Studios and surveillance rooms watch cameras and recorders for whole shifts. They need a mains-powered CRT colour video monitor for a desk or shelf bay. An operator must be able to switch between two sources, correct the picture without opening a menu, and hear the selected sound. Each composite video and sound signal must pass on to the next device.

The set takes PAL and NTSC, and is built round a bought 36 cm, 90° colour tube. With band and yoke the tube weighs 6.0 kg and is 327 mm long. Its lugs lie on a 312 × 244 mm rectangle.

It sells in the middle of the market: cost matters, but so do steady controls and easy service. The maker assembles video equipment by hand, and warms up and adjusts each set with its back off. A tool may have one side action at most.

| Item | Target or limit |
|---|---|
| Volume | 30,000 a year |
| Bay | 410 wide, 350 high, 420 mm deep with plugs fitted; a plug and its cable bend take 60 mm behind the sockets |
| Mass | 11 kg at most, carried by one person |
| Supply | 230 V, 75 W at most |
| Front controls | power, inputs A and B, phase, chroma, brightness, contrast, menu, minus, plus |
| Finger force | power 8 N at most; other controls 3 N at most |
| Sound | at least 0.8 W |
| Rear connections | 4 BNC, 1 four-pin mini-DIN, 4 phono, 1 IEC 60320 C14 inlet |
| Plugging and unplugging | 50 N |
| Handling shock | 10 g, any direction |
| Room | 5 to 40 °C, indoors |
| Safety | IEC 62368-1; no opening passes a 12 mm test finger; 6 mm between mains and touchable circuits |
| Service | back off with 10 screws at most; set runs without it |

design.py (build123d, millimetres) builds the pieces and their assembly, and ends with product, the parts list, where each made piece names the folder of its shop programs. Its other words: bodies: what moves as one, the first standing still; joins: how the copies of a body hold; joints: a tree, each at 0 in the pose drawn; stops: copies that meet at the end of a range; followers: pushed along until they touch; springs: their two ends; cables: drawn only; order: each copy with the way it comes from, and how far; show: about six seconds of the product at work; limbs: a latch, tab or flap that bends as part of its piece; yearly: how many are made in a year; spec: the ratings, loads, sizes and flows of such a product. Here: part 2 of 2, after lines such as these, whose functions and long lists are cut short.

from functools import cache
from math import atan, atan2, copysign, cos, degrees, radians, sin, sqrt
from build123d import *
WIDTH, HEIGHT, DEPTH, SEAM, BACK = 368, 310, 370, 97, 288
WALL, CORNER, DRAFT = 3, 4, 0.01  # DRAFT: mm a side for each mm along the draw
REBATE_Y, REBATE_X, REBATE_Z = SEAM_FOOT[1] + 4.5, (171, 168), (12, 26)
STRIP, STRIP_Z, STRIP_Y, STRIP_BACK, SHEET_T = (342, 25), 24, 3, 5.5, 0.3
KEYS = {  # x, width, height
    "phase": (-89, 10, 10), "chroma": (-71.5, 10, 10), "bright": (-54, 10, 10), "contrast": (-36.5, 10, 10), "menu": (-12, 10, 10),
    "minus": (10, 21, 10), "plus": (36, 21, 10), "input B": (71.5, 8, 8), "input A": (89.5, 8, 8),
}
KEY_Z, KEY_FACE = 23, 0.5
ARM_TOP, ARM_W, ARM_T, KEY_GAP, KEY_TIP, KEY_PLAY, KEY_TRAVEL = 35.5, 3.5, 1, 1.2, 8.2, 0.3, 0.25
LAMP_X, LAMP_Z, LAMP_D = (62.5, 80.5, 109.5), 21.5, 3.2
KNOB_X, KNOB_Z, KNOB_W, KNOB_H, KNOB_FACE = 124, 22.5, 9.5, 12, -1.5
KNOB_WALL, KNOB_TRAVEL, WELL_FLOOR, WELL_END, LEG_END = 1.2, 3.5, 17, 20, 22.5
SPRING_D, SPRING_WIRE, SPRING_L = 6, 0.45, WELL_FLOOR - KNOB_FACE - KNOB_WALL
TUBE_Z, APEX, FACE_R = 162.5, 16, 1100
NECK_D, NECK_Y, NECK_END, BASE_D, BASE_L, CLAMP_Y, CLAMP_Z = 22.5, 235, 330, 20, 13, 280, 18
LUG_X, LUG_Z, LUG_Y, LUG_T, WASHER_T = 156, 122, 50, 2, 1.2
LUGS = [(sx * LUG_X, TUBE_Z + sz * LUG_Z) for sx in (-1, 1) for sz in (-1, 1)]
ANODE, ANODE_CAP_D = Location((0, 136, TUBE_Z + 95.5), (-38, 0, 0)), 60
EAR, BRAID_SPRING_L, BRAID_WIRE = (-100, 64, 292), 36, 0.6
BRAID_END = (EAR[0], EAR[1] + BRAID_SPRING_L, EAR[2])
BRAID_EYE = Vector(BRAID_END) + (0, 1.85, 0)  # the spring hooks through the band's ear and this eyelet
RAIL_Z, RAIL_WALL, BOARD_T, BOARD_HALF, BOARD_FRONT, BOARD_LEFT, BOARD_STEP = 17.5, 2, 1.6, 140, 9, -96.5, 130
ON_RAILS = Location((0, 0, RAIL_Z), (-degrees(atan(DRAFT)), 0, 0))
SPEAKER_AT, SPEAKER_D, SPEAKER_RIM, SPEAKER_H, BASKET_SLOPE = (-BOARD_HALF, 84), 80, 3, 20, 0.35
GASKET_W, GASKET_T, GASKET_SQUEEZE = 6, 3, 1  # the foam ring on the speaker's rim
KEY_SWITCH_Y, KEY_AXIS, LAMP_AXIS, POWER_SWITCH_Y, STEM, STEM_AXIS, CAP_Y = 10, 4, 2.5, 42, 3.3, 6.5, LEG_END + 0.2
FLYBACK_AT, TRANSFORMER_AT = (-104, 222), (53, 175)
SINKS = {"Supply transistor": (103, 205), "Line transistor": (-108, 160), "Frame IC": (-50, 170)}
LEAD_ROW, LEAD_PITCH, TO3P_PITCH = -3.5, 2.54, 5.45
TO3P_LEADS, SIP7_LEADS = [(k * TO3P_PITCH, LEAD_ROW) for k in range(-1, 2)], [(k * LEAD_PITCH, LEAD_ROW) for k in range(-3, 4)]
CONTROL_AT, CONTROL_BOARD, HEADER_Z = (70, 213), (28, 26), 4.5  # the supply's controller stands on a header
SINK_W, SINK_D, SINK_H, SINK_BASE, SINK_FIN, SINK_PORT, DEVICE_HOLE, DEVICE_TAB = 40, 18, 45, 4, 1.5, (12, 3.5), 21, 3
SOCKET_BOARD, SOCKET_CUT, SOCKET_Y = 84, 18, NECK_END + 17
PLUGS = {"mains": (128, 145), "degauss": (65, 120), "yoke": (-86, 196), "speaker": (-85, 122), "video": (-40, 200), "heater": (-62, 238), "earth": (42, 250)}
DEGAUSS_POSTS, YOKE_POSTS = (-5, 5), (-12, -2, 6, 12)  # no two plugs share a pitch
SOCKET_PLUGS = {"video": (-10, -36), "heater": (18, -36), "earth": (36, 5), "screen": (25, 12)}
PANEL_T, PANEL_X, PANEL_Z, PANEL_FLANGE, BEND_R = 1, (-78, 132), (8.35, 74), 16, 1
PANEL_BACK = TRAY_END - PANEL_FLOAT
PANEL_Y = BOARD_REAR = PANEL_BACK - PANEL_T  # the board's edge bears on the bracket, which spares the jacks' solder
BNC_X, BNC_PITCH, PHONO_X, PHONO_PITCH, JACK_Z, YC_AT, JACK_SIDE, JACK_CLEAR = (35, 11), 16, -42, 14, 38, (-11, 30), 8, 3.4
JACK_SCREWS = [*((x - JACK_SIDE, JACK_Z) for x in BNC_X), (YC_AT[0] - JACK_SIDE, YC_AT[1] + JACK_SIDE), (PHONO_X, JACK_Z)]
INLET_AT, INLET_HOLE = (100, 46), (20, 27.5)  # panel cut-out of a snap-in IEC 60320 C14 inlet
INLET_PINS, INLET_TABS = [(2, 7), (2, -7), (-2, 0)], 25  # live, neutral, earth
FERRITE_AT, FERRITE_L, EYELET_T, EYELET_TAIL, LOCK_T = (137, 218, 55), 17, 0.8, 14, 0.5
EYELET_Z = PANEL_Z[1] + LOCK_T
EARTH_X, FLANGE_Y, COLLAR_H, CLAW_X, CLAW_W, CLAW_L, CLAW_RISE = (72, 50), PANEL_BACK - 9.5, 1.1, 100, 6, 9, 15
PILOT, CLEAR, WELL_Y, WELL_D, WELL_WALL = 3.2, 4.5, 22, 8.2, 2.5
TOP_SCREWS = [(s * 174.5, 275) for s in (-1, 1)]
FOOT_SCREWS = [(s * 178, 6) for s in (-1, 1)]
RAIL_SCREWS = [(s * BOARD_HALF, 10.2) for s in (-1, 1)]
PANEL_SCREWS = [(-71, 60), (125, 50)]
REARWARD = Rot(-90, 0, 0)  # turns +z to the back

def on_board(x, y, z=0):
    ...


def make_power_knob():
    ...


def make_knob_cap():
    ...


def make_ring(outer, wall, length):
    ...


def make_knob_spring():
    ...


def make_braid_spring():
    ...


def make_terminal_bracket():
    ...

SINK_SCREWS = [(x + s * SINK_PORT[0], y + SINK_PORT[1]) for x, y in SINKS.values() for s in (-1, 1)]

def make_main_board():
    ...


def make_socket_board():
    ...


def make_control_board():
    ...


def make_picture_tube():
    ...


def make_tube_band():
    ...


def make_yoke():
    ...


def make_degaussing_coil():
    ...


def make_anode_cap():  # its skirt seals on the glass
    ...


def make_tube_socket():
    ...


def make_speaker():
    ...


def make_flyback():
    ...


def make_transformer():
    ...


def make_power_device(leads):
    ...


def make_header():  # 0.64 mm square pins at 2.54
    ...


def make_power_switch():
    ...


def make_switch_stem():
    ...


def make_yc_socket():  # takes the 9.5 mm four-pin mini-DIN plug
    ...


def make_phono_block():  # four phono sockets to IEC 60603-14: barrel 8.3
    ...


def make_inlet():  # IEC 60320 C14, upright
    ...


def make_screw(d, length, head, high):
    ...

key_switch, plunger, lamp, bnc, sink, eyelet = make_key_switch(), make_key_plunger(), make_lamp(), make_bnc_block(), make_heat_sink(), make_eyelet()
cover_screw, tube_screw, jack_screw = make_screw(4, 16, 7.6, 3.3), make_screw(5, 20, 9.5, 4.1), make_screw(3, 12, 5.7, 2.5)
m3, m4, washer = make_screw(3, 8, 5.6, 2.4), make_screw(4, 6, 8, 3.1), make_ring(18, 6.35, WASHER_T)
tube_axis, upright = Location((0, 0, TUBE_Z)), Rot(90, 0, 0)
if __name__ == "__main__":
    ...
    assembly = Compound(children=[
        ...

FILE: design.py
        Location((KNOB_X, KNOB_FACE, KNOB_Z)) * make_power_knob(),  # Power knob-1
        Location((KNOB_X, WELL_FLOOR, KNOB_Z)) * upright * make_knob_spring(),  # Knob spring-1
        on_board(KNOB_X, CAP_Y, STEM_AXIS) * make_knob_cap(),  # Knob cap-1

        on_board(KNOB_X, POWER_SWITCH_Y) * make_power_switch(),  # Power switch-1
        on_board(KNOB_X, POWER_SWITCH_Y, STEM_AXIS) * make_switch_stem(),  # Switch stem-1
        tube_axis * make_picture_tube(),
        tube_axis * make_tube_band(),  # Tube band-1
        tube_axis * make_yoke(),  # Yoke-1
        Location((5, CLAMP_Y, TUBE_Z + CLAMP_Z), (0, 90, 0)) * make_screw(3, 10, 5.6, 2.4),  # Yoke screw-1
        tube_axis * make_degaussing_coil(),  # Degaussing coil-1
        Location(EAR) * REARWARD * make_braid_spring(),  # Braid spring-1
        Location(BRAID_EYE, (180, 90, 0)) * Pos(0, 0, -EYELET_T / 2) * eyelet,  # Braid eyelet-1
        ANODE * make_anode_cap(),  # Anode cap-1
        *[Location((x, LUG_Y + LUG_T, z)) * REARWARD * washer for x, z in LUGS],  # Tube washer
        *[Location((x, LUG_Y + LUG_T + WASHER_T, z)) * REARWARD * tube_screw for x, z in LUGS],  # Tube screw
        Location((0, SOCKET_Y, TUBE_Z)) * upright * make_tube_socket(),  # Tube socket-1
        Location((0, SOCKET_Y + BOARD_T, TUBE_Z)) * upright * make_socket_board(),  # Socket board-1
        ON_RAILS * Location(SPEAKER_AT) * make_speaker(),  # Speaker-1
        ON_RAILS * Location((*SPEAKER_AT, -GASKET_SQUEEZE)) * make_ring(SPEAKER_D, GASKET_W, GASKET_T),  # Speaker gasket-1
        ON_RAILS * make_main_board(),  # Main board-1
        *[on_board(x, KEY_SWITCH_Y) * key_switch for x, _, _ in KEYS.values()],  # Key switch
        *[on_board(x, KEY_SWITCH_Y, KEY_AXIS) * plunger for x, _, _ in KEYS.values()],  # Key plunger
        *[on_board(x, BOARD_FRONT + 0.3) * lamp for x in LAMP_X],  # LED lamp
        on_board(*FLYBACK_AT) * make_flyback(),  # Flyback-1
        on_board(*TRANSFORMER_AT) * make_transformer(),  # Supply transformer-1
        *[on_board(*at) * sink for at in SINKS.values()],  # Heat sink
        on_board(*SINKS["Supply transistor"]) * make_power_device(TO3P_LEADS),  # Supply transistor-1
        on_board(*SINKS["Line transistor"]) * make_power_device(TO3P_LEADS),  # Line transistor-1
        on_board(*SINKS["Frame IC"]) * make_power_device(SIP7_LEADS),  # Frame IC-1
        on_board(*CONTROL_AT) * make_header(),  # Control header-1
        on_board(*CONTROL_AT) * Location((LEAD_PITCH / 2 + BOARD_T, 0, 0), (90, -90, 0)) * make_control_board(),  # Control board-1
        *[on_board(x, y - DEVICE_TAB, DEVICE_HOLE) * upright * m3 for x, y in SINKS.values()],  # Device screw
        *[ON_RAILS * Location((x, y, 0), (180, 0, 0)) * m3 for x, y in SINK_SCREWS],  # Sink screw
        *[Location((x, PANEL_Y, 0)) * bnc for x in BNC_X],  # BNC block
        Location((YC_AT[0], PANEL_Y, 0)) * make_yc_socket(),  # YC socket-1
        Location((PHONO_X, PANEL_Y, 0)) * make_phono_block(),  # Phono block-1
        Location() * make_terminal_bracket(),  # Terminal bracket-1
        Location((INLET_AT[0], PANEL_BACK, INLET_AT[1])) * make_inlet(),  # Mains inlet-1
        Location(FERRITE_AT) * REARWARD * make_ring(16, 4, FERRITE_L),  # Ferrite core-1
        *[Location((x, PANEL_BACK, z)) * REARWARD * jack_screw for x, z in JACK_SCREWS],  # Jack screw
        *[Location((x, FLANGE_Y, PANEL_Z[1])) * make_ring(8, 1.85, LOCK_T) for x in EARTH_X],  # Earth lock washer
        *[Location((x, FLANGE_Y, EYELET_Z)) * eyelet for x in EARTH_X],  # Earth eyelet
        *[Location((x, FLANGE_Y, EYELET_Z + EYELET_T)) * m4 for x in EARTH_X],  # Earth screw
        *[Location((x, WELL_Y + WELL_WALL, z)) * REARWARD * cover_screw for x, z in TOP_SCREWS],  # Cover screw
        *[Location((x, REBATE_Y, z)) * REARWARD * cover_screw for x, z in FOOT_SCREWS],  # Cover screw
        *[Location((x, BACK, z)) * REARWARD * cover_screw for x, z in RAIL_SCREWS + PANEL_SCREWS],  # Cover screw
    ])


def copies(name, count):
    return [f"{name}-{n + 1}" for n in range(count)]


def made(folder, material, finish, **more):
    return {"folder": folder, "material": material, "finish": finish, **more}


def bought(name, finish, grams, **more):
    return {"bought": name, "finish": finish, "grams": grams, **more}


TUBE = "36 cm 90 degree in-line colour picture tube with band, yoke, wedges and magnets"
TACT = "right-angle tactile switch 6 x 6, 1.6 N, 0.25 mm"
MAINS_SWITCH = "push-push mains switch, 250 V 8 A, 128 A inrush, 4 N, latches at 2 mm"
SPEAKER = "magnetically shielded speaker 80 mm 8 ohm 2 W, closed pot magnet, with foam gasket"
GREY, DARK = "#8f9194 plastic", "#4a4c50 plastic"
FROM_BACK, FROM_FRONT, FROM_ABOVE = [0, 1, 0], [0, -1, 0], [0, 0, 1]
ALONG, AHEAD, OVER, UNDER = [0, 1, -DRAFT], [0, -1, DRAFT], [0, DRAFT, 1], [0, -DRAFT, -1]  # the same ways on the board
KEY_NAMES = list(zip(KEYS, copies("Key switch", 9), copies("Key plunger", 9)))
KEY_SWING = degrees((KEY_PLAY + KEY_TRAVEL) / (ARM_TOP - KEY_Z))
JACKS = ["BNC block-1", "BNC block-2", "YC socket-1", "Phono block-1"]
DEVICES = [f"{name}-1" for name in SINKS]
SOLDERED = ["Flyback-1", "Supply transformer-1", *copies("LED lamp", 3), *JACKS]


def put(names, way, travel):
    return {"put": [names] if isinstance(names, str) else names, "from": way, "travel": travel}


def lead(d, colour, *way):
    """A lead or tie through these points."""
    way = [Vector(p) for p in way]
    headings = [(b - a).normalized() for a, b in zip([way[0], *way], [*way[1:], way[-1]])]
    return {"d": d, "finish": f"{colour} plastic", "through": [["cabinet", list(p), list(h)] for p, h in zip(way, headings)]}

def rising(at, dx=0, dy=0, z=0):
    """Where a lead rises from the main board, or from a part on it."""
    return [on_board(at[0] + dx, at[1] + dy, z + up).position for up in (0, 18)]


def to_socket(name):
    x, z = SOCKET_PLUGS[name]
    return [(x, SOCKET_Y - ahead, TUBE_Z + z) for ahead in (20, 0)]


def from_inlet(pin):
    x, z = INLET_PINS[pin]
    return [(INLET_AT[0] + x, PANEL_BACK - INLET_TABS - ahead, INLET_AT[1] + z) for ahead in (0, 5)]


def to_eyelet(n):
    """Into the crimp barrel of an earth eyelet."""
    return [(EARTH_X[n], FLANGE_Y - EYELET_TAIL + deep, EYELET_Z + EYELET_T / 2) for deep in (-7, 9)]


BRAID = [(104, 126, 279), (108, 138, 243), (103, 154, 205), (86, 164, TUBE_Z), (69, 164, 109)]  # on the funnel's coating, each side
LEADS = [
    *[lead(2.4, colour, *from_inlet(pin), (128, 251, 55 + s), *[Vector(FERRITE_AT) + (0, y, s) for y in (FERRITE_L + 3, -3)], (137, 168, 53 + s), *rising(PLUGS["mains"], dy=-3 * s)[::-1])
      for pin, colour, s in ((0, "brown", 1.3), (1, "blue", -1.3))],
    lead(2.6, "green", *from_inlet(2), (80, 248, 60), *to_eyelet(0)),
    lead(2.6, "green", *rising(PLUGS["earth"]), (45, 250, 62), *to_eyelet(1)),
    *[lead(2, "black", *rising(PLUGS["degauss"], dy=y), (60 - y, 113, 46.5)) for y in DEGAUSS_POSTS],
    *[lead(1.3, colour, *rising(PLUGS["speaker"], 1.25 * s), (-105 + 2 * s, 115, 34), (SPEAKER_AT[0] + 17 + 4 * s, SPEAKER_AT[1] + 17 - 4 * s, 25)) for colour, s in (("red", 1), ("black", -1))],
    *[lead(2, colour, *rising(PLUGS["yoke"], x), (-78 + 2 * s, 208, 120), (-58, 237 - 2 * s, 185), (-22, 237 - 2 * s, TUBE_Z + 42)) for colour, s, x in zip(("red", "blue"), (-1, 1), YOKE_POSTS)],
    *[lead(2, colour, *rising(PLUGS["yoke"], x), (-58 + 2 * s, 228, 130), (-50, 245 + 2 * s, 190), (-22, 245 + 2 * s, TUBE_Z + 42)) for colour, s, x in zip(("yellow", "brown"), (-1, 1), YOKE_POSTS[2:])],
    lead(4.2, "red", *rising(FLYBACK_AT, 10, 0, 70), (-100, 215, 170), (-80, 190, 240), (-35, 150, 268), (ANODE * Pos(-6, 0, 7)).position),
    lead(3, "red", *rising(FLYBACK_AT, -5, 19, 54), (-90, 272, 130), (-32, 316, 152), (-16, SOCKET_Y - 8, TUBE_Z)),  # focus
    lead(2.4, "orange", *rising(FLYBACK_AT, 5, 19, 54), (-80, 272, 135), (-32, 294, 184), (10, 308, 183), *to_socket("screen")),
    lead(4, "grey", *rising(PLUGS["video"]), (-30, 248, 98), *to_socket("video")),
    lead(3.5, "grey", *rising(PLUGS["heater"]), (-45, 245, 85), (0, 290, 112), *to_socket("heater")),
    lead(2.5, "silver", *[BRAID_EYE + (0, y, 0) for y in (EYELET_TAIL - 9, EYELET_TAIL)], *[(-x, y, z) for x, y, z in BRAID], (0, 164, 93), *BRAID[::-1], (-EAR[0], *EAR[1:])),
    lead(2, "black", BRAID[-1], (72, 240, 130), *to_socket("earth")),
]
TIES = [lead(1.5, "white", *[(sx * x, y, TUBE_Z + sz * z) for x, y, z in ((138, 109, 103), (149.5, 75, 115), (149.5, LUG_Y + LUG_T, 115))]) for sx in (-1, 1) for sz in (-1, 1)]

product = {
    "name": "CRT colour video monitor",
    "yearly": 30000,
    "pieces": {
        "Front cabinet": made("front_cabinet", "ABS V0", GREY),
        "Rear cover": made("rear_cover", "ABS V0", GREY),
        "Control sheet": made("control_sheet", "PC", DARK),
        "Rating label": made("rating_label", "PET", "silver plastic"),
        "Power knob": made("power_knob", "ABS", GREY),
        "Knob cap": made("knob_cap", "ABS V0", "black plastic"),
        "Knob spring": made("knob_spring", "spring steel", "steel"),
        "Braid spring": made("braid_spring", "spring steel", "steel"),
        "Terminal bracket": made("terminal_bracket", "galvanised steel DX51D", "zinc steel"),
        "Heat sink": made("heat_sink", "aluminium 6063-T6", "aluminium"),
        "Main board": made("main_board", "FR4", "green plastic"),
        "Socket board": made("socket_board", "FR4", "green plastic"),
        "Control board": made("control_board", "FR4", "green plastic"),
        "Picture tube": bought(TUBE, "#2c3436 paint", 5300, material="glass"),
        "Tube band": bought(TUBE, "zinc steel", 250, material="steel"),
        "Yoke": bought(TUBE, "copper", 450, threads=[{"male": False, "d": 3, "pitch": 0.5, "from": [-1, CLAMP_Y, CLAMP_Z], "to": [-5, CLAMP_Y, CLAMP_Z]}]),
        "Yoke screw": {"bought": "ISO7045 M3x10"},
        "Braid eyelet": bought("crimp ring terminal M4", "tin", 0.5, material="copper"),
        "Degaussing coil": bought("degaussing coil for a 36 cm tube, taped copper wire", "black plastic", 130),
        "Anode cap": bought("anode cap 60 mm with spring clip, 30 kV", "#8a2f24 rubber", 14, material="silicone"),
        "Tube socket": bought("picture tube socket for a 22.5 mm neck, base B8-294", "white plastic", 15),
        "Speaker": bought(SPEAKER, "zinc steel", 70),
        "Speaker gasket": bought(SPEAKER, "black foam", 0.3, material="foam"),
        "Flyback": bought("flyback transformer 25 kV with focus and screen controls", "black plastic", 300),
        "Supply transformer": bought("switch-mode transformer ER40, 65 W, 1 mH with 10 uH of leakage at most, 57 turns to 50 (114 V), 7 (16 V) and 8 (18 V)", "yellow plastic", 130),
        "Supply transistor": bought("power MOSFET FQAF11N90C, 900 V, insulated TO-3PF case", "black plastic", 6),
        "Control header": bought("right-angle pin header, 5 pins at 2.54 mm", "black plastic", 0.4),
        "Line transistor": bought("line output transistor 2SD1876, insulated case", "black plastic", 6),
        "Frame IC": bought("vertical output amplifier LA7840", "black plastic", 5),
        "Power switch": bought(MAINS_SWITCH, "black plastic", 9),
        "Switch stem": bought(MAINS_SWITCH, "white plastic", 1),
        "Key switch": bought(TACT, "zinc steel", 0.4),
        "Key plunger": bought(TACT, "black plastic", 0.05),
        "LED lamp": bought("green LED 3 mm in a right-angle holder", "green plastic", 0.3),
        "BNC block": bought("twin BNC socket 75 ohm, switched, for boards", "nickel", 22, material="PBT-GF30"),
        "YC socket": bought("mini-DIN socket, four pins, switched, for boards", "black plastic", 6),
        "Phono block": bought("four-way phono socket for boards", "nickel", 12, material="PBT-GF30"),
        "Mains inlet": bought("IEC 60320 C14 snap-in mains inlet 250 V 10 A", "black plastic", 9, material="PA6"),
        "Ferrite core": bought("ferrite sleeve 16 x 8 x 17", "dark grey paint", 12, material="ferrite"),
        "Earth eyelet": bought("crimp ring terminal M4", "tin", 0.5, material="copper"),
        "Earth lock washer": bought("toothed lock washer DIN 6797 A 4.3", "zinc steel", 0.1, material="steel"),
        "Tube washer": bought("large washer 5.3 x 18 x 1.2", "zinc steel", 2, material="steel"),
        "Tube screw": {"bought": "TAPPING 5x20"},
        "Cover screw": {"bought": "TAPPING 4x16"},
        "Jack screw": {"bought": "TAPPING 3x12"},
        "Device screw": {"bought": "ISO7045 M3x8"},
        "Sink screw": {"bought": "ISO7045 M3x8"},
        "Earth screw": {"bought": "ISO7045 M4x6"},
    },
    "bodies": {"cabinet": ["Front cabinet-1"], "knob": ["Power knob-1"], "stem": ["Switch stem-1", "Knob cap-1"], **{f"{key} plunger": [plunger] for key, _, plunger in KEY_NAMES}},
    "joins": [
        ["Control sheet-1", "Front cabinet-1", "glue"], ["Rating label-1", "Rear cover-1", "glue"], ["Knob cap-1", "Switch stem-1", "snap"], ["Power knob-1", "Front cabinet-1", "snap"],
        ["Speaker-1", "Front cabinet-1", "snap"], ["Terminal bracket-1", "Front cabinet-1", "snap"], ["Mains inlet-1", "Terminal bracket-1", "snap"],
        ["Degaussing coil-1", "Picture tube-1", "tie"],  # it lies on the funnel, and four ties draw it to the band's lugs
        ["Anode cap-1", "Picture tube-1", "press"],  # its wire clip springs open inside the anode button
        ["Tube socket-1", "Picture tube-1", "press"],  # its spring contacts grip the tube's pins
        ["Yoke-1", "Picture tube-1", "clamp"],  # three rubber wedges also steady its front
        ["Tube socket-1", "Socket board-1", "solder"], ["Control header-1", "Control board-1", "solder"],
        *[[name, "Main board-1", "solder"] for name in ["Power switch-1", "Control header-1", *copies("Key switch", 9), *SOLDERED, *DEVICES]],
    ],
    "limbs": [{"name": key, "of": "Front cabinet-1", "box": [[x - w / 2 - 0.5, 0, KEY_Z - h / 2 - 0.5], [x + w / 2 + 0.5, KEY_TIP + 0.2, ARM_TOP - 0.2]],
               "at": [x, STRIP_BACK - ARM_T / 2, ARM_TOP], "axis": [1, 0, 0], "range": [0, KEY_SWING]} for key, (x, w, h) in KEYS.items()],
    "joints": [
        {"name": "power", "type": "slide", "on": "cabinet", "moves": "knob", "at": [KNOB_X, STRIP_Y, KNOB_Z], "axis": FROM_BACK, "range": [0, KNOB_TRAVEL]},
        {"name": "power switch", "type": "slide", "on": "cabinet", "moves": "stem", "at": list(on_board(KNOB_X, POWER_SWITCH_Y, STEM_AXIS).position), "axis": ALONG, "range": [0, KNOB_TRAVEL]},
        *[{"name": f"{key} switch", "type": "slide", "on": "cabinet", "moves": f"{key} plunger", "at": list(on_board(x, KEY_SWITCH_Y, KEY_AXIS).position), "axis": ALONG, "range": [0, KEY_TRAVEL]}
          for key, (x, _, _) in KEYS.items()],
    ],
    "stops": [{"joint": "power", "at": at, "between": ["Power knob-1", "Front cabinet-1"]} for at in (0, KNOB_TRAVEL)],
    "followers": [{"joint": "power switch", "between": ["Knob cap-1", "Power knob-1"], "toward": -1},  # while on, the stem stays latched in and only the knob returns
                  *[{"joint": f"{key} switch", "between": [plunger, key], "toward": -1} for key, _, plunger in KEY_NAMES]],
    "springs": [{"copy": "Knob spring-1", "from": ["cabinet", [KNOB_X, WELL_FLOOR, KNOB_Z]], "to": ["knob", [KNOB_X, WELL_FLOOR - SPRING_L, KNOB_Z]]},
                {"copy": "Braid spring-1", "from": ["cabinet", EAR], "to": ["cabinet", BRAID_END]}],  # it pulls on its open hooks, from the band's ear to the braid's eyelet
    "cables": LEADS + TIES,
    "spec": {"size": [WIDTH, DEPTH - KNOB_FACE, HEIGHT], "grams": 9400, "volts": 230, "watts": 65,
             "work": [{"drive": "power", "by": "finger", "out": "power switch", "travel": 3.3, "newtons": 4}]},
    "order": [
        {"put": ["Front cabinet-1"]}, put("Knob spring-1", FROM_FRONT, 25), put("Power knob-1", FROM_FRONT, 30),
        put(["Picture tube-1", "Tube band-1", "Yoke-1"], FROM_BACK, 270), put("Yoke screw-1", [1, 0, 0], 20),  # the tube comes with this screw already tight
        put(copies("Tube washer", 4), FROM_BACK, 60), put(copies("Tube screw", 4), FROM_BACK, 80),
        put("Degaussing coil-1", FROM_BACK, 250), put("Braid spring-1", FROM_BACK, 50), put("Braid eyelet-1", FROM_BACK, 20), put(["Speaker-1", "Speaker gasket-1"], ALONG, 240),
        {"group": "chassis", "steps": [
            {"put": ["Main board-1"]}, put(SOLDERED, OVER, 20), put(["Power switch-1", "Switch stem-1"], OVER, 20), put("Knob cap-1", AHEAD, 25),
            *[put([switch, plunger], OVER, 20) for _, switch, plunger in KEY_NAMES],
            *[step for name, sink, screw in zip(SINKS, copies("Heat sink", 3), copies("Device screw", 3)) for step in (
                {"group": name, "steps": [{"put": [sink]}, put(f"{name}-1", AHEAD, 15), put(screw, AHEAD, 15)]}, put(f"@{name}", OVER, 50))],
            put(copies("Sink screw", 6), UNDER, 20),
            {"group": "controller", "steps": [{"put": ["Control board-1"]}, put("Control header-1", [-1, 0, 0], 10)]}, put("@controller", OVER, 50),
            put("Terminal bracket-1", FROM_BACK, 40), put(copies("Jack screw", 4), FROM_BACK, 30), put("Mains inlet-1", FROM_BACK, 40),
            *[put(copies(name, 2), FROM_ABOVE, 20) for name in ("Earth lock washer", "Earth eyelet", "Earth screw")]]},
        put("@chassis", ALONG, 370),
        put("Ferrite core-1", [1, 0, 0], 60),  # it comes threaded on the two mains leads, which are plugged on now and carry it
        {"group": "neck board", "steps": [{"put": ["Socket board-1"]}, put("Tube socket-1", FROM_FRONT, 20)]}, put("@neck board", FROM_BACK, 30),
        put("Anode cap-1", list(Plane(ANODE).z_dir), 60),
        {"group": "cover", "steps": [{"put": ["Rear cover-1"]}, put("Rating label-1", FROM_BACK, 10)]}, put("@cover", FROM_BACK, 340),
        put(copies("Cover screw", 8), FROM_BACK, 280),
        put("Control sheet-1", FROM_FRONT, 10),  # it is rubbed on last, when the switches back the keys
    ],
    "show": [{"move": {"power": KNOB_TRAVEL}, "seconds": 0.8}, {"light": True, "seconds": 1}, {"move": {"power": 0}, "seconds": 0.4},
             *[{"move": {key: swing}, "seconds": 0.4} for key in ("input A", "bright", "plus", "menu") for swing in (KEY_SWING, 0)]],
}
